Builders of survey, inspection and spraying drones need a bare airframe for a six-rotor aircraft that lifts a 5 kg payload. They buy it from a parts supplier and fit their own motors, speed controllers, batteries and autopilot, so these must bolt in without rework. Crews carry the aircraft by car and make it ready in the field: that must go without tools, and no motor lead may need plugging by hand. Packs are changed from above, also without tools. It flies in light rain. A satellite receiver works inside the body, as do six speed controllers that shed about 80 W together. One side often touches down first.

The maker is a small light-metal and plastics shop. It can't laminate or cut carbon fibre, and tooling has to pay back within two years' output.

| Target | Value |
|---|---|
| Volume | 300 a year |
| Wheelbase, propellers | 1600 mm, up to 30 inch |
| Motors | up to 89 mm across, four M4 on a 40 mm circle, 30 A per phase |
| Thrust | 75 N peak per rotor; no lasting bend at twice that |
| Batteries | two of 230 x 125 x 70 mm, 70 N together; some builders use smaller ones |
| Autopilot, power board | 30.5 mm square hole patterns |
| Payload | 5 kg; M4 on an 80 mm or M3 on a 55 mm square; 250 mm free height |
| Landing | 18.5 kg at 1 m/s, no lasting bend |
| Frame mass | 3.2 kg |
| Packed size | within 800 x 800 x 600 mm; loose parts may go in a second case |
| From packed to ready for batteries | 10 minutes |
| Factory cost | 900 US dollars |

**Design reasoning**

I start with the loads. In hover each rotor lifts 18.5 x 9.81 / 6 = 30 N, but the arm must stand 150 N. How hard a landing hits depends on the legs. With the springy ones chosen below I estimate up to 300 N on each of four feet, which is 4 x 300 / (18.5 x 9.81) = 6.6 g. The packs then press with 70 x 6.6 = 460 N and the payload with 50 x 6.6 = 330 N.

**A hull round two batteries**

The packs lie side by side, 250 x 230 mm, with a diagonal of 340 mm. A round hatch of 366 mm clears them, and with a rim outside it the body becomes 438 mm across. Rotors 800 mm from the centre also stand 800 mm apart, so 30 inch propellers (762 mm) pass each other with 38 mm to spare.

One layout is two flat plates with the arms clamped between them. Two 440 mm discs of 2 mm laminate weigh about 820 g uncut, and still need a rain cover. A round aluminium shell of 0.61 mm weighs about 510 g and needs only a lid over its hatch. Moulded nylon with glass has about a tenth of aluminium's stiffness, so a wall as stiff in its own plane would be some 6 mm thick and about five times as heavy. I take the aluminium shell.

At 300 a year, drawing dies for such a shell don't pay, so it is spun from 6061. It is wider than its hatch, hence a split mandrel. The six tapered stubs are spun too. Welding them in would soften the metal just where it works hardest, and with stubs on it the shell could no longer be spun true after a new quench. So each has a 112 mm flange bonded onto the wall. A jig holds the stubs by their sockets meanwhile, and the rotor axes come from the jig instead of the thin shell.

The bare wall is the weak spot: 150 N x 581 mm is 87 N m at each stub. I bond a 0.46 mm doubler inside, which makes 1.68 mm of metal under the flange and leads the load up to the rim and down into the floor. A rib of 1.5 mm phenolic laminate ties the doubler's head to its foot. Six uprights between the arms tie rim to belly. They bow early in compression, so I count on them only in tension.

Two trussed 7075 beams, 6.35 mm thick and about 30 mm deep, run from wall to wall on a thin floor plate. The centre board rests on their pads, and the packs lie right over them. Most of the belly between the floor plate's spokes stays bare, so that the speed controllers can be stuck to the outer skin and cooled through it.

An aluminium lid would blind the satellite receiver. The lid is therefore 0.9 mm polycarbonate, formed hot. That is floppy on its own, so a spun aluminium ring bonded inside closes a box round its edge and leaves a 318 mm window for the aerial. One hinge and one draw latch can then squeeze the foam seal from 6 to 4.3 mm.

**Arms that leave by hand**

Folding arms look handy. But an arm reaches 510 mm beyond its joint, and the joint is 399 mm above the ground: folded down, it would pass the skids' level by over 100 mm. Swung square to the side, it leaves the 800 mm case. So the arms pull out.

The arm is a 38.1 x 0.6 mm tube of 6061, rolled to a bow and welded into a spun pod, then hardened as one weldment. Just past the spigot's tip the stress is 150 N x 405 mm / 652 mm³ = 93 MPa, against a yield of 276 MPa.

A spigot in the arm enters a socket in the stub over 38 mm, and a key keeps the rotor upright. A captive collar with an M48 x 2 thread draws them together. Its four turns back the arm off by 8 mm, which also parts the three-pole motor plug in the middle of the joint. The plug halves sit in carriers that float by 0.3 mm, so they find each other. Socket, spigot and collar are 1,800 each a year. That pays for moulds, and the cost aim rules out machining them from bar. They are PA6 with 30% glass, and their fits, grooves and threads are turned afterwards.

The motor stands on a 3 mm laminate plate, 12 mm below the pod's rim. Its leads run through the hollow arm, past a foam bung that keeps the pod's rain out.

**Legs that spring**

Four separate legs in sockets would each put 300 N x 235 mm = 70 N m into the belly. I make each left and right leg one hoop instead, so that its crown takes that moment. The hoop is 7075 tube, 15.875 x 1.2 mm, rolled to 260 mm radius. At the mount its bending stress is 70,500 / 189 = 373 MPa, against about 500 MPa at yield. That leaves out the ground's grip on the feet, which lowers it.

Rubber bushes in saddle mounts 180 mm apart let the hoop rock. With one skid down first I reckon on 270 N a foot. The near mount then pushes up with 270 x 415 / 180 = 622 N and the far one pulls down with 352 N. Both go straight into a beam, the push through the mount's stem and the pull through its two screws. The bottom board carries the payload and shuts the saddles. It is 1.9 mm 7075, because the far mount's 352 N can bend it to about 270 MPa between that mount's screws, too near the yield of 6061.

Ribs, uprights, arcs, centre board and motor plates are all routed from laminate sheet. That needs no tools of their own, which the cost aim asks for.

**Building and servicing**

Doublers go in first through the hatch, then the stubs go on outside. Floor plate, beams, ribs, uprights and arcs follow. The beams are longer than the hatch is wide, so they enter end first. Ribs and uprights slide until they bear, and the beam ends stop 1.5 mm short of the wall in epoxy, so none of these needs an exact shell. Hoops, bottom board and skids come next, then the centre board and lid. In service the board lifts out after eight screws, and a damaged arm is simply swapped.

**Check against the brief**

- Volume: not costed. Mandrels, small moulds, a forming tool for the lid and one small press tool suit 300 a year, but shop hours and tool payback are still to be worked out.
- Wheelbase and propellers: met, 1600 mm and 38 mm between tips.
- Motors: met in size, with 1.75 mm all round an 89 mm motor; the current is to be tested. The plugs are rated at 30 A, so there is no reserve in continuous current. Shut in the joint, one could overheat and stop a rotor in flight: before release a closed joint must carry 30 A on all three poles until its temperature settles, and if it gets too hot a larger plug is needed. The builder solders mating plugs to the motors and controllers.
- 150 N on a rotor: to be tested. I estimate about 210 MPa at the rim and at the beams' ends, a margin of only 1.3. The hull also lets the rotors rise by 3 to 4 mm at full thrust.
- Batteries, autopilot and payload patterns: met. The packs' 340 mm diagonal passes the 366 mm hatch, and strap slots 16 mm apart hold smaller pairs, down to 166 x 154 mm. The centre board has two 30.5 mm squares, the bottom board those of 80 and 55 mm.
- Free height: met, 290 mm below the screw heads, and about 260 mm at the bottom of a hard landing.
- Landing, level or on one skid: to be tested by drops. The skid tips are weaker than the legs: a foot's 300 N on one tip would give 300 x 210 / 96 = 656 MPa, well above yield. The skids need a larger tube or a shorter overhang before release; neither is in the model yet.
- Frame mass: missed. I estimate 3.7 kg plus 0.3 kg of motor leads, to be weighed. It is the price of doing without carbon fibre. I see no cheap way to shed 0.8 kg, so before release the buyer must agree to 4.0 kg, or the frame must be lightened. At 4.0 kg, 18.5 - 4.0 - 5 - 7.1 = 2.4 kg is left for motors, propellers, controllers and autopilot. That is under 0.4 kg a rotor, tight for motors of this size, so a full set must be weighed before 4.0 kg is agreed. The model still has the 30 A plugs and the 4.0 kg frame; neither a larger plug nor a lighter frame is in it yet.
- Packed size: met, 692 x 682 x 514 mm with the arms off.
- Arms and packs without tools: met, and the motor leads connect as the arms go in. The 10 minutes are to be timed; it is 24 collar turns in all.
- Rain, satellite reception and controller cooling: to be tested. The belly has six 3 mm drains in case the seal leaks.
- Cost: not costed. Spun shells, routed laminate and moulded joints serve it, but whether they keep it to 900 dollars isn't shown: material, bought parts and shop hours must first be added up.

design.py (build123d, millimetres) builds the pieces and their assembly, and ends with product, the parts list, where each made piece names the folder of its shop programs. Its other words: bodies: what moves as one, the first standing still; joins: how the copies of a body hold; joints: a tree, each at 0 in the pose drawn; after: joints that move first; holds_by: the pair that keeps a setting, or hand, or load; flexible: thin and springy; stops: copies that meet at the end of a range; couples: gears, screws, belts and cables; cables: drawn only; order: each copy with the way it comes from, and how far; show: about six seconds of the product at work; comes_out: pulls right out; slack: loose by nature, but captive; along: threaded on before the wire is fixed; in_place: wound, tied or threaded where it sits; carries: the load of its use; yearly: how many are made in a year; spec: the ratings, loads, sizes and flows of such a product; tools: tool points with their payload. Part 1 of 3:

FILE: design.py
"""Heavy-lift hexacopter frame, 1600 mm wheelbase, as it is sold: no motors, controllers, propellers or batteries."""

import math

from build123d import *


def sin(degrees):
    return math.sin(math.radians(degrees))


def cos(degrees):
    return math.cos(math.radians(degrees))


def tan(degrees):
    return math.tan(math.radians(degrees))


def asin(value):
    return math.degrees(math.asin(value))


def atan(rise, run):
    return math.degrees(math.atan2(rise, run))


ON_FLOOR = (Align.CENTER, Align.CENTER, Align.MIN)
HANGING = (Align.CENTER, Align.CENTER, Align.MAX)
CORNERS = [(sx, sy) for sx in (-1, 1) for sy in (-1, 1)]

# Layout. Heights of body, lid and arms count from the deck, the plane of the six arm joints.
ARMS, WHITE_ARMS = 6, 4
ARM_ANGLES = [k * 360 / ARMS for k in range(ARMS)]
ROTOR_R, HEIGHT, DECK = 800, 515, 399
GLUE_LINE, PAINT = 0.15, 0.06  # the epoxy is a paste, which also fills a line of 1 or more
BOARD_T, THIN_T, ROUTED_R = 2, 1.5, 2  # laminate sheets, and the corners that the router leaves in them
M2_CLEAR, M3_CLEAR, M4_CLEAR, RIVET_HOLE = 2.4, 3.4, 4.5, 2.1
M2_SINK_D, M3_SINK_D, SET_SCREW_L = 4.48, 6.72, 5  # countersinks for ISO 10642

# Body: a zone of a sphere with a flat belly, a stepped rim and six tapered stubs
SHELL_WALL = 0.61
BODY_R, BELLY, BELLY_CORNER, SEAM = 219, 62, 14, 76
RIM, RIM_R, RIM_RAMP, RIM_ROUND, HATCH_R, COAMING = 77.5, 200.5, 30, 2, 183, 3.5
FLOOR = SHELL_WALL - BELLY
STUB_END, STUB_D, STUB_ROOT_D, STUB_TAPER, STUB_BLEND, STUB_NECK_ROUND = 323, 50, 68, 9, 20, 50
STUB_FLANGE_D, STUB_FAIRING_D, STUB_PORT_D = 112, 126, 95.2  # the flange laps the wall round a port for the leads, of a 3 3/4 inch hole saw
DOUBLER_T, DOUBLER_H, DOUBLER_TOP, DOUBLER_FOOT = 0.46, 140, 74, 190  # inside the wall at each stub
DOUBLER_RISE = GLUE_LINE + DOUBLER_T
STUB_FACE_R = BODY_R + GLUE_LINE + SHELL_WALL
STUB_FLARE = asin((STUB_ROOT_D / 2 + STUB_BLEND) / (STUB_FACE_R + STUB_BLEND))
EYE_D, EYE_HOLE, EYE_R, EYE_ANGLE = 6, 6.1, 190.3, 115  # tie-down eye in the rim, inside the seal
GROMMET_HOLE, GROMMET_D, GROMMET_LIP = 20, 25, 2  # the leads of payload and aerials leave through the belly
DRAIN_D, DRAIN_R, DRAIN_ANGLES = 3, 175, (-90, -17, 17)  # between the beams, and before and behind them
DRAINS = [(side * DRAIN_R * cos(a), side * DRAIN_R * sin(a)) for side in (-1, 1) for a in DRAIN_ANGLES]

# Lid
LID_WALL = 0.9
LID_TOP, LID_CROWN, LID_CORNER, LID_GAP = 115, 900, 30, 0.8
SEAL_R, SEAL_CHORD, SEAL_W, SEAL_FREE, SEAL_SQUEEZED = 197.5, 188, 5, 6, 4.3
LID_RING_T, LID_RING_Z, LID_RING_BEND = 0.38, RIM + SEAL_SQUEEZED, 1
LID_RING_BORE, LID_RING_WEB_R, LID_RING_LIP, LID_RING_FLAT = 318, 166, 3.5, 1.5
LID_CORNER_Z = ((LID_CROWN - LID_CORNER) ** 2 - (BODY_R - LID_CORNER) ** 2 - (LID_CROWN - LID_TOP) ** 2) / (2 * (LID_CROWN - LID_TOP))
LID_CORNER_R = math.sqrt((BODY_R - LID_CORNER) ** 2 - LID_CORNER_Z ** 2)

# Hinge, between the red arms
HINGE_L, HINGE_KNUCKLE_D, HINGE_Y, HINGE_Z = 30, 4, -208, RIM + SEAL_SQUEEZED / 2
HINGE_LEAF_W, HINGE_LEAF_T, HINGE_PIN_D = 17.5, 0.9, 2
LID_UPRIGHT, HINGE_OPENS = 110, 200.2  # held up for a battery change; folded right back on the red arms
HINGE_HOLE_PITCH, HINGE_HOLE_Y, HINGE_SCREW_HOLE = 20, 14.5, 2.8
HINGE_HOLES = [(side * HINGE_HOLE_PITCH / 2, HINGE_HOLE_Y) for side in (-1, 1)]
HINGE_NOTCH_L, HINGE_NOTCH_W, HINGE_NOTCH_Y, HINGE_NOTCH_Z = HINGE_L + 8, 10, HINGE_Y + 2.8, LID_RING_Z + 0.2
NUT_PLATE_L, NUT_PLATE_W, NUT_PLATE_T = 27, 6, 2.28
HINGE_PLATE_L, HINGE_PLATE_TONGUE = 48, 25.5

# Draw latch on the rear wall. Its points are (up the wall, off the wall) from the middle of its base
LATCH_LEAN, LATCH_W, LATCH_T, LATCH_BASE_L, LATCH_RIVETS = 15.5, 12, 1, 22, (-8, 2)
LEVER_PIVOT, LOOP_PIVOT, LEVER_L, LEVER_NOSE, LEVER_OPENS = (8, 5.6), (-2, 3.2), 26, 2.8, 110
LOOP_WIRE, LOOP_W, LOOP_FALLS, LATCH_GRIP, KEEPER_GRIP = 2, 15, 150, 1.8, 2.2
KEEPER_LEAN, KEEPER_H, KEEPER_SPAN, KEEPER_RIVET_ANGLE, KEEPER_BAR = 38, 8, 8.4, 3.3, (-1.5, 3.6)

ARM_D, ARM_WALL, ARM_BEND_AT, ARM_BEND_R, ARM_BOW, ARM_TAIL = 38.1, 0.6, 400, 800, 24, 38.7
POD_D, POD_H, POD_BARREL, POD_CORNER, POD_BLEND = 103, 66, 140, 17, 5
POD_TOP = HEIGHT - DECK
POD_EDGE, POD_FLOOR = POD_TOP - 1.05, POD_TOP - POD_H + SHELL_WALL
POD_HOLE_D, POD_ACCESS_D = ARM_D + 0.2, 7.5  # the motor's four screws and their key go up through the floor, and rain runs out
MOUTH_D = 92.5  # 1.75 all round an outrunner of 89 mm
LEDGE_TOP, LEDGE_BORE, LEDGE_BEND = POD_TOP - 15, 66, 1.25
MOTOR_PLATE_D, MOTOR_PLATE_T, MOTOR_RELIEF_D = 89.5, 3, 20  # motor mount for outrunners of the 87 to 89 mm class
MOTOR_CIRCLE, PLATE_SCREW_R = 40, 39  # stator pattern: four M4 on a 40 mm circle
MOTOR_WINDOW_R, MOTOR_WINDOW_W, MOTOR_WINDOW_ARC, WIRE_NOTCH_W, WIRE_NOTCH_L = 31.5, 17, 36, 26, 23
MOTOR_SCREWS, PLATE_SCREWS = ([(r * cos(a), r * sin(a)) for a in range(45, 360, 90)] for r in (MOTOR_CIRCLE / 2, PLATE_SCREW_R))
BUNG_D, BUNG_T = 38, 6

# Arm joint. Its z runs outward from the stub's end, its x points up.
JOINT_SCREW_ANGLES, STUB_SCREW_Z, ARM_SCREW_Z = [45 + 90 * k for k in range(4)], -14, 41
BAND_D, BAND_W, COLLAR_D, NECK_END, COLLAR_CHAMFER = 52, 4, 54, 26, 3
FLUTES, FLUTE_W, FLUTE_DEPTH, FLUTE_FROM = 18, 4, 0.8, 8
DRAFT = 0.6
THREAD_D, THREAD_PITCH, THREAD_FROM, SOCKET_END = 48, 2, 10, 18  # M48 x 2, four turns
THREAD_NECK_D, THREAD_RELIEF_D, COLLAR_GAP, COLLAR_BORE, SPIGOT_NECK_D = 45.4, 48.8, 0.5, 38.4, 38
LOCK_RING_BORE, LOCK_RING_CORD, LOCK_GROOVE_W = 45, 2, 3.7  # squeezed 15%, it drags on the collar with about 1 N m
INSERT_D, INSERT_L, STUB_INSERT_R, ARM_INSERT_R = 4, 3, 24, 18  # heat-set M3
STOP_RING_D, STOP_RING_BORE, STOP_RING_T = 41, 36.8, 0.91
ARM_START = STUB_END + NECK_END + STOP_RING_T
COLLAR_MOUTH, COLLAR_END = BAND_W + COLLAR_GAP, NECK_END - COLLAR_GAP
SOCKET_D, SOCKET_TAIL, SKIRT_BORE = round(STUB_D - 2 * (SHELL_WALL + GLUE_LINE), 1), -32, 45
SOCKET_BORE, SPIGOT_PLAY, LEAD_IN = 41, 0.3, 0.8  # 0.13 of the play is left when damp has swollen the nylon by 0.5%
NOSE_END, FLANGE_D, FLANGE_END, SPIGOT_END = -20, 44, 22, 72
SPIGOT_TAIL_D, NOSE_BORE, WAIST_BORE, TAIL_BORE, TIP_BORE = ARM_D - 2 * (ARM_WALL + GLUE_LINE), 36.5, 34.5, 30.4, 33.4
O_RING_BORE, O_RING_CORD, GROOVE_D, GROOVE_W, GROOVE_Z = 38.5, 1.5, 38.6, 2.15, 11
KEY_D, KEY_L, KEY_Z, KEY_TIP_R, KEY_HOLE, KEYWAY_W = 4, 6, -5, 18.1, 3.97, 4.1
TAB_W, TAB_NOTCH_W, TAB_R = 4, 4.2, 20
COLLAR_TURNS, ARM_PULL = (SOCKET_END - THREAD_FROM) / THREAD_PITCH, 60

# Three-pole motor connectors of the MR60 pattern
PLUG_W, PLUG_H, PLUG_KEY_R, PLUG_PITCH, PLUG_PIN_D = 21, 8, 2, 6.5, 3.5
PLUG_SHROUD, PLUG_DEPTH, PLUG_BACK, PLUG_CUP, PLUG_GAP = 1.1, 9, 8, 3.5, 0.3
PLUG_FLOAT, PLUG_LEAD_IN, PLUG_PROUD = 0.3, 0.55, 2.5  # the two plugs of a joint sit in carriers that float in their cut-outs
CARRIER_FIT, CARRIER_WALL, CARRIER_LIP = 0.25, 1.1, 1.5
EAR_W, EAR_T, EAR_GAP, EAR_BARB, EAR_ROOT, EAR_SLIT = 5, 1.2, 1.3, 1, 14, 1
PLUG_L, CARRIER_GROW, EAR_REACH = PLUG_DEPTH + PLUG_BACK, CARRIER_FIT + CARRIER_WALL, PLUG_H / 2 + EAR_GAP + EAR_T
CARRIER_FRONT, EAR_CATCH = PLUG_PROUD - CARRIER_LIP, PLUG_PROUD + BOARD_T + 0.15
SOCKET_FLOOR = NOSE_END - PLUG_GAP - PLUG_PROUD
POLES = (-PLUG_PITCH, 0, PLUG_PITCH)
POD_PLUG_X, FLOOR_PLUG_R, FLOOR_PLUG_Y, LEAD_D = 4, 146, 22, 3.5

SKID_X, SKID_L, SKID_D, SLEEVE_D = 325, 690, 11.112, 21
LEG_WALL, SKID_WALL, SLEEVE_BORE, SKID_PLUG_D, SKID_PLUG_L, SKID_PLUG_HEAD = 1.2, 1.5, 10.2, 8.6, 8, 1
SKID_Z, FOOT_Y = SLEEVE_D / 2, 125
TEE_D, TEE_NECK_D, TEE_SHOULDER, TEE_TOP = 20, 18.5, 8, 25
TEE_SEAT, TEE_MOUTH, TEE_CROSS_BORE, LEG_BORE = 8.5, 0.4, 11.2, 16
TEE_SOLE, TEE_ROUND = 7.2, 6  # the sleeves give 2.2 before the sole meets the ground
SLEEVE_L = round(SKID_L / 2 - FOOT_Y - TEE_D / 2 - 1)
LEG_D, LEG_STAND, LEG_BEND_R = 15.875, 78, 260
MOUNT_X, MOUNT_Y, MOUNT_Z = 90, 70, 305  # a left and a right leg are one tube, whose axis passes here under the belly
MOUNT_L, MOUNT_WALL, MOUNT_STEM, MOUNT_BLEND, MOUNT_DROP, MOUNT_FOOT_W, MOUNT_FOOT_H = 15, 2, 9, 6.5, 11, 6.5, 8.5
STEM_PITCH, STEM_BORE, STEM_SEAT, MOUNT_THREAD, BEAM_THREAD = 7, 6, 2, 7.5, 6
BUSH_W, BUSH_FLANGE, BUSH_SQUEEZE = 21, 1.5, 0.6
MOUNT_TOP, MOUNT_PITCH = DECK - BELLY - MOUNT_Z, BUSH_W + MOUNT_FOOT_W
LEG_LEAN, LEG_RISE = atan(FOOT_Y - MOUNT_Y, MOUNT_Z - SKID_Z), math.hypot(FOOT_Y - MOUNT_Y, MOUNT_Z - SKID_Z)
LEG_SLOPE = LEG_STAND - 90 + asin(1 - ((SKID_X - MOUNT_X) * sin(LEG_STAND) - LEG_RISE * cos(LEG_STAND)) / LEG_BEND_R)
LEG_SHIN = round((LEG_RISE - LEG_BEND_R * (cos(LEG_SLOPE) - cos(LEG_STAND))) / sin(LEG_STAND), 2)
LEG_CROWN = round(2 * (SKID_X - LEG_SHIN * cos(LEG_STAND) - LEG_BEND_R * sin(LEG_STAND)), 2)
TEE_SKEW = asin(sin(LEG_STAND) * sin(LEG_LEAN))
LEG_SCREWS = [(sx * MOUNT_X + side * STEM_PITCH / 2, sy * MOUNT_Y) for sx, sy in CORNERS for side in (-1, 1)]
BOTTOM_SCREWS = [(sx * MOUNT_X, sy * MOUNT_Y + side * MOUNT_PITCH / 2) for sx, sy in CORNERS for side in (-1, 1)]

FLOOR_T, SPOKE_W, SPOKE_R, TIE_W, TIE_X, RAIL_W, RAIL_X = 0.38, 10, 181, 10, 165, 8, 110  # floor plate
ARC_Z, ARC_R, ARC_W, ARC_SPAN, ARC_SLOT_L, ARC_NUT_ANGLES = -30, 156, 14, 128, 9.5, (20, 56)
BEAM_T, BEAM_CHORD, BEAM_STRUT, BEAM_CORNER, BEAM_PAD, BEAM_BOSS_W, BEAM_BOSS_H = 6.35, 1.6, 1.2, 1.7, 8, 11, 7.5
BEAM_GAP, BED_T, BED_W = 1.5, 4.5, 10  # a beam stops short of the wall, and a bed of epoxy takes up what the shell is out
BEAM_BASE, BEAM_TOP, BEAM_BAY = FLOOR + FLOOR_T + 2 * GLUE_LINE, ARC_Z - GLUE_LINE, MOUNT_X / 2
BEAM_REACH = math.sqrt((BODY_R - SHELL_WALL - BEAM_GAP) ** 2 - (MOUNT_Y + BEAM_T / 2) ** 2)
RIB_TOE, RIB_HEEL, RIB_POST, RIB_BACK, RIB_KNEE, RIB_HEAD, RIB_TOP = 118, 194, 186, 208, 140, 63, 73
RIB_CHORD, RIB_STRUT, RIB_TAB_L, RIB_CORNER, RIB_PLAY = 4, 3, 4, 1.3, 3
RIB_BASE, RIB_SLOT_W = FLOOR + GLUE_LINE, THIN_T + 2 * GLUE_LINE
LADDER_R, LADDER_FOOT_R, LADDER_W, LADDER_FOOT_W, LADDER_RAIL, LADDER_BAYS = 197, 204, 40, 50, 4.5, 3
LADDER_TOP, LADDER_LEAN = RIM - SHELL_WALL - GLUE_LINE, atan(LADDER_FOOT_R - LADDER_R, RIM + BELLY)
BOARD_D, BOARD_Z, PACK_L, PACK_W, PACK_H = 2 * ARC_R + ARC_W, ARC_Z + BOARD_T, 230, 125, 70  # takes two 6S 32 Ah packs side by side
VENT_L, VENT_W, VENT_PITCH, SIDE_VENT_L, SIDE_VENT_X = 120, 28, 36, 66, 109
STRAP_L, STRAP_W, STRAP_PITCH, LONG_STRAP_X, CROSS_STRAP_Y = 36, 8, 16, 45, 40  # slots
BAND_WIDE, BAND_THICK, BAND_LAP = 20, 1.2, 56  # hook-and-loop straps
LEAD_WINDOW, LEAD_WINDOW_AT = (40, 26), (92, 97)
AVIONICS_PITCH, AVIONICS_Y = 30.5, 141  # 30.5 mm stacks of autopilot and power board, fore and aft of the packs
BOARD_SCREWS = [(sx * ARC_R * cos(a), sy * ARC_R * sin(a)) for sx, sy in CORNERS for a in ARC_NUT_ANGLES]  # 11 or more from the packs
TAPE_L, TAPE_W, TAPE_T, TAPE_AT = 100, 14, 1, (1.5 * BEAM_BAY, MOUNT_Y)  # non-slip strips across each pack, right over the beams
CLINCH_HOLE, THIN_NUT_SHANK, THIN_NUT_H = 4.2, 0.55, 2  # for M3 self-clinching nuts
BOTTOM_T, BOTTOM_RIM, BOTTOM_HUB, BOTTOM_ROOT, BOTTOM_LAND, BOTTOM_HOLE_D, BOTTOM_CORNER = 1.9, 4.5, 38, 42, 6, 56, 4
BOTTOM_Z = MOUNT_Z - MOUNT_DROP - BOTTOM_T
PAYLOAD_M4, PAYLOAD_M3 = 80, 55

# Frames in the body's coordinates. A joint's z points outward; the latch's and keeper's z stands off the wall.
ARM_FRAMES = [Rot(0, 0, angle) for angle in ARM_ANGLES]
JOINT = Plane((STUB_END, 0, 0), x_dir=(0, 0, 1), z_dir=(1, 0, 0)).location
HINGE = Pos(0, HINGE_Y, HINGE_Z)
LATCH = Plane((0, BODY_R * cos(LATCH_LEAN), BODY_R * sin(LATCH_LEAN)), x_dir=(-1, 0, 0), z_dir=(0, cos(LATCH_LEAN), sin(LATCH_LEAN))).location
KEEPER = Plane((0, LID_CORNER_R + (LID_CORNER + PAINT) * cos(KEEPER_LEAN), LID_CORNER_Z + (LID_CORNER + PAINT) * sin(KEEPER_LEAN)),
               x_dir=(-1, 0, 0), z_dir=(0, cos(KEEPER_LEAN), sin(KEEPER_LEAN))).location
LATCH_HOLES = [LATCH * Pos(0, up, 0) for up in LATCH_RIVETS]
KEEPER_HOLES = [Rot(0, 0, side * KEEPER_RIVET_ANGLE) * KEEPER for side in (-1, 1)]
LOOP_BAR = tuple((LATCH.inverse() * KEEPER * Pos(0, *KEEPER_BAR)).position)[1:]
EYE = Rot(0, 0, EYE_ANGLE) * Pos(EYE_R, 0, RIM)
LADDER = Pos(LADDER_R, 0, LADDER_TOP) * Rot(0, -LADDER_LEAN, 0) * Plane.YZ.location


def radial(angle, z, diameter):
    """A place on a round of the arm joint, with its z pointing away from the axis."""
    return Rot(0, 0, angle) * Pos(diameter / 2, 0, z) * Rot(0, 90, 0)


STUB_HOLES = [radial(a, STUB_SCREW_Z, STUB_D) for a in JOINT_SCREW_ANGLES]
ARM_HOLES = [Pos(-ROTOR_R, 0, 0) * JOINT * radial(a, ARM_SCREW_Z, ARM_D) for a in JOINT_SCREW_ANGLES]
STUB_INSERTS = [radial(a, STUB_SCREW_Z, 2 * STUB_INSERT_R) for a in JOINT_SCREW_ANGLES]
ARM_INSERTS = [radial(a, ARM_SCREW_Z, 2 * ARM_INSERT_R) for a in JOINT_SCREW_ANGLES]

# The upper end of an arm's tube, from the rotor's axis; z runs along the tube.
ARM_TIP = Plane((ARM_BEND_AT - ROTOR_R + ARM_BEND_R * sin(ARM_BOW), 0, ARM_BEND_R * (1 - cos(ARM_BOW))),
                x_dir=(-sin(ARM_BOW), 0, cos(ARM_BOW)), z_dir=(cos(ARM_BOW), 0, sin(ARM_BOW))).location * Pos(0, 0, ARM_TAIL)
BUNG = ARM_TIP * Pos(0, 0, -BUNG_T - 1)


def half_section(points):
    """The half section (radius, height) of a round piece, to be revolved about z."""
    with BuildSketch(Plane.XZ) as section:
        Polygon(*points, align=None)
    return section.sketch


def spun(line, wall):
    """A spun piece about z. Its metal lies to the left of the line (radius, height), which is its outer face."""
    with BuildPart() as piece:
        with BuildSketch(Plane.XZ):
            make_face(line.offset_2d(wall, side=Side.LEFT).edges())
        revolve(axis=Axis.Z)
    return piece.part


def open_line(outline, top):
    """A half section's outline from the axis outward and up, without its closing edges on the axis and at the top."""
    edges = [e for e in outline.edges() if e.center().X > 0.01 and e.center().Y < top - 0.01]
    line = Wire(edges)
    return line if (line @ 0).X < 0.01 else Wire([e.reversed() for e in line.order_edges()[::-1]])


# ---------------------------------------------------------------- body and lid

def body_outline(inset, top):
    with BuildSketch() as outline:
        Circle(BODY_R - inset)
        with Locations((0, inset - BELLY)):
            Rectangle(BODY_R + 1, BELLY - inset + top, align=Align.MIN, mode=Mode.INTERSECT)
        fillet(outline.vertices().sort_by_distance((BODY_R, -BELLY, 0))[0], BELLY_CORNER - inset)
    return outline.sketch


def body_line():
    """Belly, wall, the step that the lid closes over, the rim, and a coaming that stiffens the hatch and stands behind the seal."""
    coaming, top = HATCH_R + SHELL_WALL, RIM + COAMING
    with BuildSketch() as outline:
        add(body_outline(0, SEAM))
        Polygon((0, SEAM), (RIM_R + (RIM - SEAM) / tan(RIM_RAMP), SEAM), (RIM_R, RIM), (coaming, RIM), (coaming, top), (0, top), align=None)
        fillet([v for v in outline.vertices() if v.X > HATCH_R and 0 < v.Y < top - 1], RIM_ROUND)
    return open_line(outline.sketch, top)


def make_body():
    with BuildPart() as body:
        add(spun(body_line(), SHELL_WALL))
        through = 4 * SHELL_WALL
        with Locations([frame * JOINT * Pos(0, 0, BODY_R - STUB_END) for frame in ARM_FRAMES]):
            Hole(STUB_PORT_D / 2, STUB_BLEND)
        with Locations((0, 0, -BELLY)):
            Hole(GROMMET_HOLE / 2, through)
        with Locations([(x, y, -BELLY) for x, y in LEG_SCREWS]):
            Hole(M3_CLEAR / 2, through)
        with Locations([(x, y, -BELLY) for x, y in DRAINS]):
            Hole(DRAIN_D / 2, through)
        with Locations([(x, HINGE_Y + y, RIM) for x, y in HINGE_HOLES]):
            Hole(HINGE_SCREW_HOLE / 2, through)
        with Locations(LATCH_HOLES):
            Hole(RIVET_HOLE / 2, through)
        with Locations(EYE):
            Hole(EYE_HOLE / 2, through)
    return body.part


def stub_line():
    """(radius, height from the stub's end): a flange that lies on the body's wall, a blend, a cone and the socket's neck."""
    neck, edge = STUB_D / 2, asin(STUB_FLANGE_D / 2 / STUB_FACE_R)
    with BuildLine() as line:
        flange = CenterArc((0, 0), STUB_FACE_R, 90 - edge, edge - STUB_FLARE)
        root = JernArc(flange @ 1, flange % 1, STUB_BLEND, STUB_FLARE + STUB_TAPER - 90) @ 1
        FilletPolyline(root, (neck, root.Y + (root.X - neck) / tan(STUB_TAPER)), (neck, STUB_END), radius=STUB_NECK_ROUND)
    return line.wire().moved(Pos(0, -STUB_END))


def make_stub():
    """Its bore has the size of the mandrel. A jig holds all six by their sockets while the flanges are bonded on, with a fillet under the blend,
    so the glue takes up what the shell is out and the rotors' axes come from the jig."""
    with BuildPart() as stub:
        add(spun(stub_line(), SHELL_WALL))
        with Locations(STUB_HOLES):
            Hole(M3_CLEAR / 2, 2 * SHELL_WALL)
    return stub.part


def make_doubler():
    """Bonded inside the wall, under a stub's flange. It spreads the arm's moment up to the rim and round the belly's corner into the floor,
    and a rib is bonded on its head and foot. The corner seats it, and a plug through the port centres it while the glue sets."""
    with BuildPart() as doubler:
        with BuildSketch(Plane.YZ):
            add(body_outline(SHELL_WALL + GLUE_LINE, SEAM))
            add(body_outline(SHELL_WALL + DOUBLER_RISE, SEAM), mode=Mode.SUBTRACT)
        revolve(axis=Axis.Z)
        with BuildSketch(Plane.YZ.offset(DOUBLER_FOOT)):
            with Locations((0, DOUBLER_TOP - DOUBLER_H / 2)):
                Ellipse(STUB_FLANGE_D / 2, DOUBLER_H / 2)
            Circle(STUB_PORT_D / 2, mode=Mode.SUBTRACT)
        extrude(amount=BODY_R - DOUBLER_FOOT, mode=Mode.INTERSECT)
    return doubler.part


def make_stub_fairing():
    """Epoxy filler from a flange's edge onto the wall, sanded flush before painting; it ends at the belly's corner. Its x points up."""
    edge, feather = asin(STUB_FLANGE_D / 2 / STUB_FACE_R), asin(STUB_FAIRING_D / 2 / BODY_R)
    with BuildPart() as fairing:
        with BuildSketch(Plane.XZ.shift_origin((0, 0, -STUB_END))):
            with BuildLine():
                wall = CenterArc((0, 0), BODY_R, 90 - feather, feather - edge)
                Polyline(wall @ 1, (STUB_FLANGE_D / 2, STUB_FACE_R * cos(edge)), wall @ 0)
            make_face()
        revolve(axis=Axis.Z)
        split(bisect_by=Plane.YZ.offset(BODY_R * (BELLY_CORNER - BELLY) / (BODY_R - BELLY_CORNER)))
    return fairing.part


def lid_form(inset=0.0, skirt=10):
    with BuildPart() as form:
        with BuildSketch(Plane.XZ) as outline:
            Circle(BODY_R - inset)
            with Locations((0, LID_TOP - LID_CROWN)):
                Circle(LID_CROWN - inset, mode=Mode.INTERSECT)
            with Locations((0, SEAM - skirt)):
                Rectangle(BODY_R, LID_TOP, align=Align.MIN, mode=Mode.INTERSECT)
            fillet(outline.vertices().sort_by_distance((BODY_R, LID_TOP, 0))[0], LID_CORNER - inset)
        revolve(axis=Axis.Z)
    return form.part


def hinge_notch():
    with BuildSketch() as notch:
        with Locations((0, HINGE_NOTCH_Y)):
            SlotOverall(HINGE_NOTCH_L, HINGE_NOTCH_W)
    return notch.sketch


def make_lid():
    with BuildPart() as lid:
        add(lid_form())
        add(lid_form(LID_WALL), mode=Mode.SUBTRACT)
        split(bisect_by=Plane.XY.offset(SEAM + LID_GAP))
        extrude(Plane.XY.offset(SEAM) * hinge_notch(), HINGE_NOTCH_Z - SEAM, mode=Mode.SUBTRACT)
        with Locations(KEEPER_HOLES):
            Hole(RIVET_HOLE / 2, 2 * LID_WALL)
    return lid.part


def lid_ring_line():
    """The side toward the lid: a lip on the skirt, the flange, a web, and a lip under the crown, which ends in the flat of the blank."""
    inset, flange = LID_WALL + GLUE_LINE, LID_RING_Z + LID_RING_T
    skirt = [(LID_CORNER_R + math.sqrt((LID_CORNER - inset) ** 2 - (z - LID_CORNER_Z) ** 2), z) for z in (LID_RING_Z - LID_RING_LIP, flange)]
    crown = [(r, LID_TOP - LID_CROWN + math.sqrt((LID_CROWN - inset) ** 2 - r ** 2)) for r in (LID_RING_WEB_R, LID_RING_BORE / 2 + LID_RING_FLAT)]
    with BuildLine() as line:
        FilletPolyline(*skirt, (LID_RING_WEB_R, flange), *crown, (LID_RING_BORE / 2, crown[-1][1]), radius=LID_RING_BEND + LID_RING_T)
    return line.wire()


def make_lid_ring():
    """The lid's inward flange. Bonded to skirt and crown it closes a box, stiff enough to press the seal all round from hinge and latch."""
    with BuildPart() as ring:
        add(spun(lid_ring_line(), LID_RING_T))
        extrude(Plane.XY.offset(SEAM) * hinge_notch(), LID_TOP - SEAM, mode=Mode.SUBTRACT)
        with Locations([(x, HINGE_Y + y, LID_RING_Z) for x, y in HINGE_HOLES]):
            Hole(HINGE_SCREW_HOLE / 2, 2 * LID_RING_T)
    return ring.part


def make_nut_plate():
    with BuildPart() as plate:
        with BuildSketch():
            SlotOverall(NUT_PLATE_L, NUT_PLATE_W)
        extrude(amount=NUT_PLATE_T)
        with GridLocations(HINGE_HOLE_PITCH, 0, 2, 1):
            Hole(1)  # M2
    return plate.part


def hinge_plate_outline():
    with BuildSketch() as outline:
        SlotOverall(HINGE_PLATE_L, NUT_PLATE_W)
        RectangleRounded(NUT_PLATE_W + 2, HINGE_PLATE_TONGUE, ROUTED_R, align=(Align.CENTER, Align.MIN))
        fillet([v for v in outline.vertices() if abs(v.X) < NUT_PLATE_W and abs(v.Y - NUT_PLATE_W / 2) < 0.01], ROUTED_R)
    return outline.sketch


def make_hinge_plate():
    """The lid's nut plate. It reaches from the skirt at both sides of the notch to the ring's web, so that the hinge can't twist the thin flange."""
    with BuildPart() as plate:
        extrude(hinge_plate_outline(), NUT_PLATE_T)
        with GridLocations(HINGE_HOLE_PITCH, 0, 2, 1):
            Hole(1)  # M2
    return plate.part


# ---------------------------------------------------------------- arms

def make_arm():
    """About the rotor's axis: straight over the spigot, bowed upward, and straight again through the pod's wall."""
    with BuildPart() as arm:
        with BuildLine(Plane.XZ) as path:
            root = Line((ARM_START - ROTOR_R, 0), (ARM_BEND_AT - ROTOR_R, 0))
            bow = JernArc(root @ 1, root % 1, ARM_BEND_R, ARM_BOW)
            PolarLine(bow @ 1, ARM_TAIL, ARM_BOW)
        with BuildSketch(Plane.YZ.offset(ARM_START - ROTOR_R)):
            Circle(ARM_D / 2)
            Circle(ARM_D / 2 - ARM_WALL, mode=Mode.SUBTRACT)
        sweep(path=path.line)
        with Locations(ARM_HOLES):
            Hole(M3_CLEAR / 2, 2 * ARM_WALL)
    return arm.part


def pod_outline(inset=0.0):
    with BuildSketch() as barrel:
        with Locations((POD_D / 2 - POD_BARREL, POD_TOP - POD_H / 2)):
            Circle(POD_BARREL - inset)
        with Locations((0, POD_EDGE)):
            Rectangle(POD_D, POD_EDGE - POD_TOP + POD_H - inset, align=(Align.MIN, Align.MAX), mode=Mode.INTERSECT)
        fillet(barrel.vertices().sort_by_distance((POD_D / 2, POD_TOP - POD_H, 0))[0], POD_CORNER - inset)
    return barrel.sketch


def make_pod():
    """The tube goes in through its side until it meets the ledge, and is welded all round."""
    with BuildPart() as pod:
        with BuildSketch(Plane.XZ):
            add(pod_outline())
            add(pod_outline(SHELL_WALL), mode=Mode.SUBTRACT)
        revolve(axis=Axis.Z)
        with Locations(ARM_TIP):
            Cylinder(POD_HOLE_D / 2, ARM_TAIL, align=HANGING, mode=Mode.SUBTRACT)
        with Locations([(x, y, POD_FLOOR) for x, y in MOTOR_SCREWS]):
            Hole(POD_ACCESS_D / 2, 2 * SHELL_WALL)
    return pod.part


def ledge_line():
    wall, under = MOUTH_D / 2 + SHELL_WALL, LEDGE_TOP - SHELL_WALL
    with BuildLine() as line:
        cup = FilletPolyline((LEDGE_BORE / 2, under), (wall, under), (wall, POD_TOP - SHELL_WALL - LEDGE_BEND), radius=LEDGE_BEND + SHELL_WALL)
        JernArc(cup @ 1, cup % 1, LEDGE_BEND, -90)
    return line.wire()


def make_ledge():
    """A shallow cup for the motor plate. Its lip seats on the pod's edge, which sets its height, level and centre, and is welded there."""
    with BuildPart() as ledge:
        add(spun(ledge_line(), SHELL_WALL))
        with Locations([(x, y, LEDGE_TOP) for x, y in PLATE_SCREWS]):
            Hole(CLINCH_HOLE / 2)
    return ledge.part


def make_fairing():
    """Epoxy filler over the weld of tube and pod, sanded to a blend before painting."""
    feather = 0.02
    with BuildPart() as fairing:
        revolve(Plane.XZ * pod_outline(feather), Axis.Z)
        with Locations(ARM_TIP):
            Cylinder(ARM_D / 2 - feather, ARM_TAIL, align=HANGING)
        fillet(fairing.edges(Select.NEW), POD_BLEND)
        revolve(Plane.XZ * pod_outline(), Axis.Z, mode=Mode.SUBTRACT)
        with Locations(ARM_TIP):
            Cylinder(ARM_D / 2, ARM_TAIL + 1, align=HANGING, mode=Mode.SUBTRACT)
    return fairing.part


def motor_plate_outline():
    with BuildSketch() as outline:
        Circle(MOTOR_PLATE_D / 2)
        with Locations((MOTOR_PLATE_D / 2, 0)):
            RectangleRounded(2 * WIRE_NOTCH_L, WIRE_NOTCH_W, 5, mode=Mode.SUBTRACT)
        Circle(MOTOR_RELIEF_D / 2, mode=Mode.SUBTRACT)
        for angle in (90, 180, 270):  # cooling air
            with BuildLine(mode=Mode.PRIVATE) as window:
                CenterArc((0, 0), MOTOR_WINDOW_R, angle - MOTOR_WINDOW_ARC / 2, MOTOR_WINDOW_ARC)
            SlotArc(window.edge(), MOTOR_WINDOW_W, mode=Mode.SUBTRACT)
        with Locations(MOTOR_SCREWS):
            Circle(M4_CLEAR / 2, mode=Mode.SUBTRACT)
    return outline.sketch


def make_motor_plate():
    with BuildPart() as plate:
        extrude(motor_plate_outline(), MOTOR_PLATE_T)
        with Locations([(x, y, MOTOR_PLATE_T) for x, y in PLATE_SCREWS]):
            CounterSinkHole(M3_CLEAR / 2, M3_SINK_D / 2, counter_sink_angle=90)
    return plate.part


def make_bung():
    """Closed-cell foam, set in silicone at the arm's upper end: the three leads slide through it, and it keeps the pod's rain out of the arm."""
    with BuildPart() as bung:
        Cylinder(BUNG_D / 2, BUNG_T, align=ON_FLOOR)
        with Locations([(0, y, 0) for y in POLES]):
            Hole(LEAD_D / 2)
    return bung.part


def plug_outline(grow=0.0):
    """MR60 housing: one end round, the other square, so that it mates one way only."""
    with BuildSketch() as outline:
        SlotOverall(PLUG_W + 2 * grow, PLUG_H + 2 * grow, rotation=90)
        with Locations((0, PLUG_W / 2 + grow)):
            RectangleRounded(PLUG_H + 2 * grow, PLUG_W / 2, PLUG_KEY_R + grow, align=(Align.CENTER, Align.MAX))
    return outline.sketch


def panel_cut_out():
    """For a carrier with its two ears, with room to float."""
    with BuildSketch() as outline:
        add(plug_outline(CARRIER_GROW + PLUG_FLOAT))
        RectangleRounded(2 * (EAR_REACH + PLUG_FLOAT), EAR_W + 2 * (PLUG_FLOAT + ROUTED_R / 2), ROUTED_R * 0.65)
    return outline.sketch


def carrier_core(seat):
    """The pocket for a plug, and the slits that free the ears."""
    with BuildPart() as core:
        extrude(Plane.XY.offset(CARRIER_FRONT) * plug_outline(CARRIER_FIT), seat - CARRIER_FRONT, taper=DRAFT)
        with BuildSketch(Plane.XY.offset(CARRIER_FRONT)):
            Rectangle(2 * EAR_REACH - EAR_T, EAR_W + 2 * EAR_SLIT)
        extrude(amount=EAR_ROOT - CARRIER_FRONT, taper=DRAFT)
    return core.part


def carrier(seat):
    """Holds a plain MR60, bonded in against a shoulder so far behind its mating face, z = 0. Two lips lie on the panel and take the push of mating;
    two ears snap behind it and take the pull. Pinched from the front, they let the carrier out."""
    back, heel, inner, lean = max(seat, EAR_ROOT) + CARRIER_LIP, EAR_ROOT + CARRIER_LIP, EAR_REACH - EAR_T, (EAR_ROOT - CARRIER_FRONT) * tan(DRAFT)
    with BuildPart() as piece:
        extrude(Plane.XY.offset(CARRIER_FRONT) * plug_outline(CARRIER_GROW), back - CARRIER_FRONT, taper=DRAFT)
        with BuildSketch(Plane.XY.offset(CARRIER_FRONT)):
            RectangleRounded(PLUG_H, PLUG_W + 2 * (CARRIER_GROW + CARRIER_LIP), CARRIER_LIP)
        extrude(amount=CARRIER_LIP)
        add(carrier_core(seat), mode=Mode.SUBTRACT)
        with BuildSketch(Plane.XZ):
            Polygon((inner, CARRIER_FRONT), (EAR_REACH - lean, CARRIER_FRONT), (EAR_REACH, EAR_CATCH), (EAR_REACH + EAR_BARB, EAR_CATCH), (EAR_REACH, EAR_CATCH + 4 * EAR_BARB),
                    (EAR_REACH - lean, heel), (PLUG_H / 2 + CARRIER_WALL / 2, heel), (PLUG_H / 2 + CARRIER_WALL / 2, EAR_ROOT), (inner - lean, EAR_ROOT), align=None)
            mirror(about=Plane.YZ)
        extrude(amount=EAR_W / 2, both=True)
        extrude(Plane.XY.offset(seat) * plug_outline(-CARRIER_WALL), back - seat, taper=-DRAFT, mode=Mode.SUBTRACT)  # for the leads
    return piece.part


def make_arm_carrier():
    return carrier(PLUG_L)


def make_stub_carrier():
    return carrier(PLUG_BACK)


def socket_tail():
    """The socket's half section from the axis over the back of its floor and round its skirt to the band."""
    lean, back = tan(DRAFT), SOCKET_FLOOR - BOARD_T
    foot = SOCKET_D / 2 + SOCKET_TAIL * lean
    return [(0, back), (SKIRT_BORE / 2 - (back - SOCKET_TAIL) * lean, back), (SKIRT_BORE / 2, SOCKET_TAIL), (foot - LEAD_IN, SOCKET_TAIL), (foot, SOCKET_TAIL + LEAD_IN),
            (SOCKET_D / 2, 0), (BAND_D / 2, 0), (BAND_D / 2, BAND_W)]


def socket_opening():
    """The carrier's cut-out in the floor."""
    return extrude(Plane.XY.offset(SOCKET_FLOOR) * panel_cut_out(), -BOARD_T, mode=Mode.PRIVATE)


def make_socket():
    """Bonded and screwed into the stub; its band shows beside the collar."""
    tail, neck, thread, bore = SOCKET_D / 2, THREAD_NECK_D / 2, THREAD_D / 2, SOCKET_BORE / 2
    flank = thread - neck
    with BuildPart() as socket:
        revolve(half_section([
            *socket_tail(), (thread, BAND_W), (thread, THREAD_FROM - LOCK_GROOVE_W), (neck, THREAD_FROM - LOCK_GROOVE_W), (neck, THREAD_FROM),
            (thread, THREAD_FROM), (thread, SOCKET_END - flank), (neck, SOCKET_END),
            (bore + LEAD_IN * tan(30), SOCKET_END), (bore, SOCKET_END - LEAD_IN), (bore, SOCKET_FLOOR), (0, SOCKET_FLOOR)]), Axis.Z)
        add(socket_opening(), mode=Mode.SUBTRACT)
        with Locations([radial(a, STUB_SCREW_Z, SOCKET_D) for a in JOINT_SCREW_ANGLES]):
            Hole(INSERT_D / 2, tail - bore + 1)
        with Locations(radial(0, KEY_Z, SOCKET_D)):
            Hole(KEY_HOLE / 2, tail - bore + 1)
    return socket.part


def spigot_as_moulded():
    """The spigot's half section from the flange's rim over the tail and through the bore to the nose; the two cores meet where the bore is narrowest.
    The tail thins toward its tip, which eases the load into the glue."""
    lean, neck, tail = tan(DRAFT), SPIGOT_NECK_D / 2, SPIGOT_TAIL_D / 2
    tip, taper = tail - (SPIGOT_END - NECK_END) * lean, ARM_SCREW_Z + INSERT_D
    return [(FLANGE_D / 2, FLANGE_END), (neck, FLANGE_END), (neck - (NECK_END - FLANGE_END) * lean, NECK_END), (tail, NECK_END),
            (tip, SPIGOT_END - LEAD_IN), (tip - LEAD_IN * tan(30), SPIGOT_END), (TIP_BORE / 2, SPIGOT_END), (TAIL_BORE / 2, taper),
            (TAIL_BORE / 2 - (taper - NECK_END + 1) * lean, NECK_END - 1), (WAIST_BORE / 2 - (SOCKET_END - GROOVE_Z + 2) * lean, SOCKET_END + 1),
            (WAIST_BORE / 2, GROOVE_Z - 1), (NOSE_BORE / 2 - (GROOVE_Z - 4 - NOSE_END) * lean, GROOVE_Z - 4), (NOSE_BORE / 2, NOSE_END)]


def tab_notches():
    with BuildPart() as notches:
        with Locations((0, 0, NOSE_END)):
            Box(TAB_NOTCH_W, FLANGE_D, 2 * (PLUG_PROUD + BOARD_T))
    return notches.part


def make_spigot():
    """Bonded and screwed into the arm. Its nose carries the bending, its keyway keeps the pod upright."""
    nose, groove, flange = (SOCKET_BORE - SPIGOT_PLAY) / 2, GROOVE_D / 2, FLANGE_D / 2
    with BuildPart() as spigot:
        revolve(half_section([
            (nose - LEAD_IN, NOSE_END), (nose, NOSE_END + LEAD_IN), (nose, GROOVE_Z), (groove, GROOVE_Z), (groove, GROOVE_Z + GROOVE_W),
            (nose, GROOVE_Z + GROOVE_W), (nose, SOCKET_END), (flange, SOCKET_END), *spigot_as_moulded()]), Axis.Z)
        with BuildSketch(Plane.YZ):
            SlotCenterPoint((0, NOSE_END), (0, KEY_Z + 1), KEYWAY_W)
        extrude(amount=flange, mode=Mode.SUBTRACT)
        add(tab_notches(), mode=Mode.SUBTRACT)
        with Locations([radial(a, ARM_SCREW_Z, SPIGOT_TAIL_D) for a in JOINT_SCREW_ANGLES]):
            Hole(INSERT_D / 2, 5)
    return spigot.part


def collar_skin():
    """The collar's moulded outside as one solid: a plain band, grip flutes and a chamfered nose."""
    mouth, outer, lean = COLLAR_MOUTH, COLLAR_D / 2, tan(DRAFT)
    shoulder = outer - (COLLAR_END - COLLAR_CHAMFER - mouth) * lean
    with BuildPart() as skin:
        revolve(half_section([(0, mouth), (outer, mouth), (shoulder, COLLAR_END - COLLAR_CHAMFER), (shoulder - COLLAR_CHAMFER, COLLAR_END), (0, COLLAR_END)]), Axis.Z)
        with BuildSketch(Plane.XY.offset(FLUTE_FROM)):
            with PolarLocations(outer - FLUTE_DEPTH, FLUTES):
                Rectangle(3, FLUTE_W, align=(Align.MIN, Align.CENTER))
        extrude(amount=COLLAR_END - FLUTE_FROM, taper=-DRAFT, mode=Mode.SUBTRACT)
    return skin.part


def make_collar():
    """Captive between the spigot's flange and the stop ring: it draws the flange against the socket, and jacks the arm out when undone."""
    relief, thread, bore = THREAD_RELIEF_D / 2, THREAD_D / 2, COLLAR_BORE / 2
    with BuildPart() as collar:
        add(collar_skin())
        revolve(half_section([(0, COLLAR_MOUTH), (relief + LEAD_IN * tan(30), COLLAR_MOUTH), (relief, COLLAR_MOUTH + LEAD_IN),
                              (relief, THREAD_FROM), (thread, THREAD_FROM), (thread, SOCKET_END), (relief, SOCKET_END),
                              (relief, FLANGE_END), (bore, FLANGE_END), (bore, COLLAR_END), (0, COLLAR_END)]), Axis.Z, mode=Mode.SUBTRACT)
    return collar.part


def make_stop_ring():
    """Lies between the spigot's shoulder and the end of the thin tube, and keeps the collar on."""
    with BuildPart() as ring:
        Cylinder(STOP_RING_D / 2, STOP_RING_T, align=ON_FLOOR)
        Hole(STOP_RING_BORE / 2)
    return ring.part


def plug_plate_outline():
    with BuildSketch() as outline:
        Circle(NOSE_BORE / 2 - GLUE_LINE)
        Rectangle(TAB_W, 2 * TAB_R)
        with PolarLocations(NOSE_BORE / 2 - 2, 2, 90):  # cutter reliefs beside the tabs
            with GridLocations(0, TAB_W + 2 * ROUTED_R, 1, 2):
                SlotCenterPoint((2, 0), (4, 0), 2 * ROUTED_R, mode=Mode.SUBTRACT)
        add(panel_cut_out(), mode=Mode.SUBTRACT)
    return outline.sketch


def make_plug_plate():
    with BuildPart() as plate:
        extrude(plug_plate_outline(), BOARD_T)
    return plate.part

# ---------------------------------------------------------------- inner frame and boards

def floor_plate_outline():
    """Doubles the belly under the beams; its six forked spokes guide the ribs. The belly between them stays bare, for the controllers."""
    with BuildSketch() as outline:
        Rectangle(2 * RAIL_X, 2 * MOUNT_Y)
        with GridLocations(0, 2 * MOUNT_Y, 1, 2):
            Rectangle(2 * TIE_X, TIE_W)
        for angle in ARM_ANGLES[:ARMS // 2]:
            Rectangle(2 * SPOKE_R, SPOKE_W, rotation=angle)
        Rectangle(2 * (RAIL_X - RAIL_W), 2 * MOUNT_Y - TIE_W, mode=Mode.SUBTRACT)
        fillet(outline.vertices(), ROUTED_R)
        with PolarLocations(RIB_TOE - 2 * RIB_PLAY, ARMS):
            SlotOverall(SPOKE_R, RIB_SLOT_W, align=(Align.MIN, Align.CENTER), mode=Mode.SUBTRACT)
        with Locations(LEG_SCREWS):
            Circle(M3_CLEAR / 2, mode=Mode.SUBTRACT)
    return outline.sketch


def make_floor_plate():
    with BuildPart() as plate:
        extrude(floor_plate_outline(), FLOOR_T)
    return plate.part


def truss_windows(room, nodes, strut, corner):
    """What a zigzag of struts from node to node leaves open of a room."""
    with BuildSketch() as windows:
        add(room)
        for (x0, y0), (x1, y1) in zip(nodes, nodes[1:]):
            with Locations(((x0 + x1) / 2, (y0 + y1) / 2)):
                SlotCenterToCenter(math.hypot(x1 - x0, y1 - y0), strut, rotation=atan(y1 - y0, x1 - x0), mode=Mode.SUBTRACT)
        fillet(windows.vertices(), corner)
    return windows.sketch


def beam_profile():
    with BuildSketch() as profile:
        Circle(BEAM_REACH)
        with Locations((0, (BEAM_BASE + BEAM_TOP) / 2)):
            Rectangle(2 * BODY_R, BEAM_TOP - BEAM_BASE, mode=Mode.INTERSECT)
        fillet(profile.vertices().group_by(Axis.Y)[0], BELLY_CORNER)
    return profile.sketch


def beam_outline():
    """A truss from wall to wall over two leg mounts. Pads on its upper nodes bear the centre board; straps pass between them, and arcs outside them."""
    low, high, boss = BEAM_BASE + BEAM_CHORD, BEAM_TOP - BEAM_CHORD, BEAM_BOSS_W / 2
    head, heel, flank = math.sqrt(BEAM_REACH ** 2 - high ** 2) - BEAM_CHORD, BEAM_REACH - BELLY_CORNER - BEAM_STRUT, atan(high - low, BEAM_BAY / 2 - boss)
    with BuildSketch() as room:
        Polygon((-heel, low), (heel, low), (head, high), (-head, high), align=None)
        with Locations([(side * MOUNT_X, low) for side in (-1, 1)]):  # bosses for the mounts' screws
            Trapezoid(BEAM_BOSS_W + 2 * BEAM_BOSS_H / tan(flank), BEAM_BOSS_H, flank, rotation=180, align=(Align.CENTER, Align.MAX), mode=Mode.SUBTRACT)
    nodes = []
    for k in range(-7, 8):
        x = k * BEAM_BAY / 2
        nodes += [(x - boss, low), (x + boss, low)] if abs(x) == MOUNT_X else [(x, high if k % 2 else low)]
    with BuildSketch() as outline:
        add(beam_profile())
        with Locations((0, BEAM_TOP)), GridLocations(BEAM_BAY, 0, 6, 1):
            Trapezoid(BEAM_PAD + 2 * (BOARD_Z - BEAM_TOP) / tan(30), BOARD_Z - BEAM_TOP, 30, align=(Align.CENTER, Align.MIN))
        add(truss_windows(room.sketch, [(-heel, low), *nodes, (heel, low)], BEAM_STRUT, BEAM_CORNER), mode=Mode.SUBTRACT)
    return outline.sketch


def make_beam():
    """Bonded on the floor plate and bedded in the wall. It carries the packs and the payload in flight, and the legs' reactions on the ground."""
    with BuildPart() as beam:
        extrude(beam_outline(), BEAM_T, dir=(0, 0, 1))
        with Locations([Pos(x, BEAM_BASE, BEAM_T / 2) * Rot(90, 0, 0) for x, y in LEG_SCREWS if y > 0]):
            Hole(1.5, BEAM_THREAD)  # M3
    return beam.part


def make_right_bed():
    """Filled epoxy between a beam's end and the shell, from the belly round its corner and up the wall."""
    with BuildPart() as bed:
        with BuildSketch(Plane.XZ):
            add(body_outline(SHELL_WALL, BEAM_TOP))
            add(body_outline(SHELL_WALL + BED_T, BEAM_TOP), mode=Mode.SUBTRACT)
        revolve(axis=Axis.Z, revolution_arc=180 / ARMS)
        with Locations((4 * BEAM_BAY, MOUNT_Y, 0)):
            Box(BEAM_BAY, BED_W, 2 * BELLY, align=(Align.MIN, Align.CENTER, Align.CENTER), mode=Mode.INTERSECT)
        extrude(Plane.XZ.offset(-MOUNT_Y) * beam_profile(), BEAM_T / 2, both=True, mode=Mode.SUBTRACT)
    return bed.part


def make_left_bed():
    return mirror(make_right_bed(), about=Plane.YZ)


def rib_outline():
    """A truss that stands on the belly and carries an arc. It slides outward in the floor plate's fork until its head meets the doubler, whatever the shell's
    true size: its heel steps over the doubler's foot, and it stands clear of the rim and of the port. Foot, heel and head are bonded, with a fillet on both sides."""
    low, high, chord = RIB_BASE, BEAM_TOP, RIB_CHORD
    heel = [(DOUBLER_FOOT - 2 * RIB_PLAY, low), (DOUBLER_FOOT - RIB_PLAY, low + DOUBLER_RISE), (RIB_HEEL, low + DOUBLER_RISE)]
    with BuildSketch() as web:
        Polygon((RIB_TOE, low), *heel, (RIB_BACK, high), (RIB_BACK, -high), (RIB_BACK - chord, RIB_HEAD - chord), (BODY_R, RIB_TOP),
                (RIB_POST, RIB_TOP), (RIB_POST, high), (RIB_KNEE, high), align=None)
        Circle(BODY_R - SHELL_WALL - DOUBLER_RISE - GLUE_LINE, mode=Mode.INTERSECT)
        with Locations((ARC_R, high)):
            Rectangle(RIB_TAB_L, 2 * BOARD_T)
        fillet(web.vertices().sort_by_distance((RIB_POST, high, 0))[0], 2 * chord)
        for corner in ((RIB_BACK - chord, RIB_HEAD - chord), (ARC_R - RIB_TAB_L / 2, high), (ARC_R + RIB_TAB_L / 2, high)):
            fillet(web.vertices().sort_by_distance((*corner, 0))[0], RIB_CORNER)
    floor, deck, post, back = low + chord, high - chord, RIB_POST + chord, RIB_BACK - chord
    with BuildSketch() as outline:
        add(web.sketch)
        with BuildSketch(mode=Mode.PRIVATE) as room:
            Polygon((RIB_TOE + 2 * chord, floor), (RIB_HEEL - chord / 2, floor), (back - chord / 2, deck), (RIB_KNEE + chord / 2, deck), align=None)
        nodes = [(RIB_KNEE + chord / 2, deck), (ARC_R, floor), ((ARC_R + RIB_HEEL) / 2, deck), (RIB_HEEL - chord / 2, floor)]
        add(truss_windows(room.sketch, nodes, RIB_STRUT, ROUTED_R), mode=Mode.SUBTRACT)
        with BuildSketch(mode=Mode.PRIVATE) as room:
            Polygon((post, high), (back, high), (back, -high), (back - chord, RIB_HEAD - chord), (post, RIB_HEAD - chord), align=None)
        nodes = [(post, high), (back, high / 3), (post, -high / 3), (back, -high), (post, RIB_HEAD - chord)]
        add(truss_windows(room.sketch, nodes, RIB_STRUT, RIB_CORNER), mode=Mode.SUBTRACT)
    return outline.sketch


def make_rib():
    with BuildPart() as rib:
        extrude(rib_outline(), THIN_T, dir=(0, 0, 1))
    return rib.part


def ladder_foot(across):
    """How far the belly's corner lies below a ladder's head, so far from its middle."""
    flat = math.sqrt((BODY_R - BELLY_CORNER) ** 2 - (BELLY - BELLY_CORNER) ** 2)
    rise = math.sqrt((BELLY_CORNER - SHELL_WALL - GLUE_LINE) ** 2 - (math.hypot(LADDER_FOOT_R + THIN_T, across) - flat) ** 2)
    return (BELLY_CORNER - BELLY - rise - LADDER_TOP) / cos(LADDER_LEAN)


def ladder_outline():
    """Pushed outward, its foot rides up the belly's corner until its head meets the rim, whatever the shell's true height."""
    half, low = LADDER_FOOT_W / 2, ladder_foot(LADDER_FOOT_W / 2)
    bay = (-low - LADDER_RAIL) / LADDER_BAYS
    with BuildSketch() as outline:
        with BuildLine():
            Polyline((-half, low), (-half, 0), (half, 0), (half, low))
            ThreePointArc((half, low), (0, ladder_foot(0)), (-half, low))
        make_face()
        fillet(outline.vertices(), ROUTED_R)
        with Locations((0, low / 2)):
            with GridLocations(LADDER_W + LADDER_FOOT_W, 0, 2, 1):
                RectangleRounded(LADDER_FOOT_W, -low - 2 * LADDER_RAIL, LADDER_RAIL, mode=Mode.SUBTRACT)
            with GridLocations(0, bay, 1, LADDER_BAYS):
                RectangleRounded(LADDER_W - 2 * LADDER_RAIL, bay - LADDER_RAIL, ROUTED_R, mode=Mode.SUBTRACT)
    return outline.sketch


def make_ladder():
    with BuildPart() as ladder:
        extrude(ladder_outline(), THIN_T, dir=(0, 0, 1))
    return ladder.part


def support_arc_outline():
    with BuildSketch() as band:
        Circle(ARC_R + ARC_W / 2)
        Circle(ARC_R - ARC_W / 2, mode=Mode.SUBTRACT)
        far = 2 * ARC_R
        Polygon((0, 0), (far * cos(ARC_SPAN / 2), -far * sin(ARC_SPAN / 2)), (far, 0), (far * cos(ARC_SPAN / 2), far * sin(ARC_SPAN / 2)), align=None, mode=Mode.INTERSECT)
        fillet(band.vertices(), ROUTED_R)
        with PolarLocations(ARC_R, 3, -360 / ARMS, 3 * 360 / ARMS):  # for the ribs' tabs
            SlotOverall(ARC_SLOT_L, RIB_SLOT_W, mode=Mode.SUBTRACT)
        with Locations([(x, y) for x, y in BOARD_SCREWS if x > 0]):
            Circle(CLINCH_HOLE / 2, mode=Mode.SUBTRACT)
    return band.sketch


def make_support_arc():
    with BuildPart() as arc:
        extrude(support_arc_outline(), BOARD_T)
    return arc.part


def centre_board_outline():
    with BuildSketch() as outline:
        Circle(BOARD_D / 2)
        with GridLocations(VENT_PITCH, 0, 4, 1):  # along the span from beam to beam
            SlotOverall(VENT_L, VENT_W, rotation=90, mode=Mode.SUBTRACT)
        with GridLocations(2 * SIDE_VENT_X, 0, 2, 1):
            SlotOverall(SIDE_VENT_L, VENT_W, mode=Mode.SUBTRACT)
        for sx, sy in CORNERS:  # strap slots, and a window for the packs' leads
            with Locations([(sx * (PACK_W + STRAP_W / 2 - k * STRAP_PITCH), sy * CROSS_STRAP_Y) for k in range(4)]):
                SlotOverall(STRAP_L, STRAP_W, rotation=90, mode=Mode.SUBTRACT)
            with Locations([(sx * LONG_STRAP_X, sy * (PACK_L / 2 + STRAP_W / 2 - k * STRAP_PITCH)) for k in range(3)]):
                SlotOverall(STRAP_L, STRAP_W, mode=Mode.SUBTRACT)
            with Locations((sx * LEAD_WINDOW_AT[0], sy * LEAD_WINDOW_AT[1])):
                RectangleRounded(*LEAD_WINDOW, 2 * ROUTED_R, mode=Mode.SUBTRACT)
        with Locations(BOARD_SCREWS):
            Circle(M3_CLEAR / 2, mode=Mode.SUBTRACT)
        with GridLocations(0, 2 * AVIONICS_Y, 1, 2), GridLocations(AVIONICS_PITCH, AVIONICS_PITCH, 2, 2):
            Circle(M3_CLEAR / 2, mode=Mode.SUBTRACT)
    return outline.sketch


def make_centre_board():
    """The packs' weight goes straight through it into the beams, so it doesn't bend under them, and the autopilot stays level."""
    with BuildPart() as board:
        extrude(centre_board_outline(), THIN_T)
    return board.part


def bottom_board_outline():
    """A hub, four spokes to the leg mounts, and a rim."""
    right, rear = MOUNT_X + MOUNT_L / 2, MOUNT_Y + MOUNT_PITCH / 2 + BOTTOM_RIM
    with BuildSketch() as windows:
        for angle, reach, half in ((0, right, MOUNT_Y - MOUNT_PITCH / 2 - BOTTOM_LAND), (90, rear, MOUNT_X - MOUNT_L / 2 - BOTTOM_CORNER)):
            window = [(BOTTOM_HUB, -BOTTOM_ROOT / 2), (reach - BOTTOM_RIM, -half), (reach - BOTTOM_RIM, half), (BOTTOM_HUB, BOTTOM_ROOT / 2)]
            with PolarLocations(0, 2, angle):
                Polygon(*window, align=None)
        fillet(windows.vertices(), BOTTOM_CORNER)
    with BuildSketch() as outline:
        RectangleRounded(2 * right, 2 * rear, BOTTOM_CORNER)
        add(windows.sketch, mode=Mode.SUBTRACT)
        Circle(BOTTOM_HOLE_D / 2, mode=Mode.SUBTRACT)
        with GridLocations(PAYLOAD_M4, PAYLOAD_M4, 2, 2):
            Circle(M4_CLEAR / 2, mode=Mode.SUBTRACT)
        with Locations(*BOTTOM_SCREWS, *GridLocations(PAYLOAD_M3, PAYLOAD_M3, 2, 2).local_locations):
            Circle(M3_CLEAR / 2, mode=Mode.SUBTRACT)
    return outline.sketch


def make_bottom_board():
    """Carries the payload, and shuts the four leg mounts on their bushes."""
    with BuildPart() as board:
        extrude(bottom_board_outline(), BOTTOM_T)
    return board.part


# ---------------------------------------------------------------- landing gear

def make_leg():
    """A left and a right leg in one bow, from the T-fittings' seats up. Its crown takes the legs' spread, and the whole tube is the landing spring."""
    with BuildPart() as leg:
        with BuildLine(Plane.XZ) as path:
            shin = PolarLine((TEE_SEAT * cos(LEG_STAND) - SKID_X, TEE_SEAT * sin(LEG_STAND)), LEG_SHIN - TEE_SEAT, LEG_STAND)
            rise = JernArc(shin @ 1, shin % 1, LEG_BEND_R, -LEG_STAND)
            crown = Line(rise @ 1, rise @ 1 + (rise % 1) * LEG_CROWN)
            fall = JernArc(crown @ 1, crown % 1, LEG_BEND_R, -LEG_STAND)
            Line(fall @ 1, fall @ 1 + (fall % 1) * (LEG_SHIN - TEE_SEAT))
        with BuildSketch(Plane(path.line @ 0, z_dir=path.line % 0)):
            Circle(LEG_D / 2)
            Circle(LEG_D / 2 - LEG_WALL, mode=Mode.SUBTRACT)
        sweep(path=path.line)
        ends = leg.faces().filter_by(GeomType.PLANE)
        chamfer([edge for end in ends for edge in end.outer_wire().edges()], TEE_MOUTH)
    return leg.part


def arch(half, drop):
    """Round above the leg's axis, square below it."""
    with BuildSketch() as outline:
        Circle(half)
        split(bisect_by=Plane.XZ, keep=Keep.BOTTOM)
        Rectangle(2 * half, drop, align=(Align.CENTER, Align.MAX))
    return outline.sketch


def leg_mount_outline():
    ring, foot, ankle = BUSH_W / 2 + MOUNT_WALL, BUSH_W / 2 + MOUNT_FOOT_W, MOUNT_FOOT_H - MOUNT_DROP
    touch = atan(ankle, foot) + 90 - asin(ring / math.hypot(foot, ankle))
    flank = [(foot, -MOUNT_DROP), (foot, ankle), (ring * cos(touch), ring * sin(touch))]
    with BuildSketch() as outline:
        add(arch(ring, MOUNT_DROP))
        Polygon(*flank, *((-x, y) for x, y in reversed(flank)), align=None)
        Rectangle(MOUNT_STEM, MOUNT_TOP, align=(Align.CENTER, Align.MIN))
        fillet([v for v in outline.vertices() if abs(abs(v.X) - MOUNT_STEM / 2) < 0.01 and v.Y < ring], MOUNT_BLEND)
        add(arch(BUSH_W / 2, MOUNT_DROP), mode=Mode.SUBTRACT)
    return outline.sketch
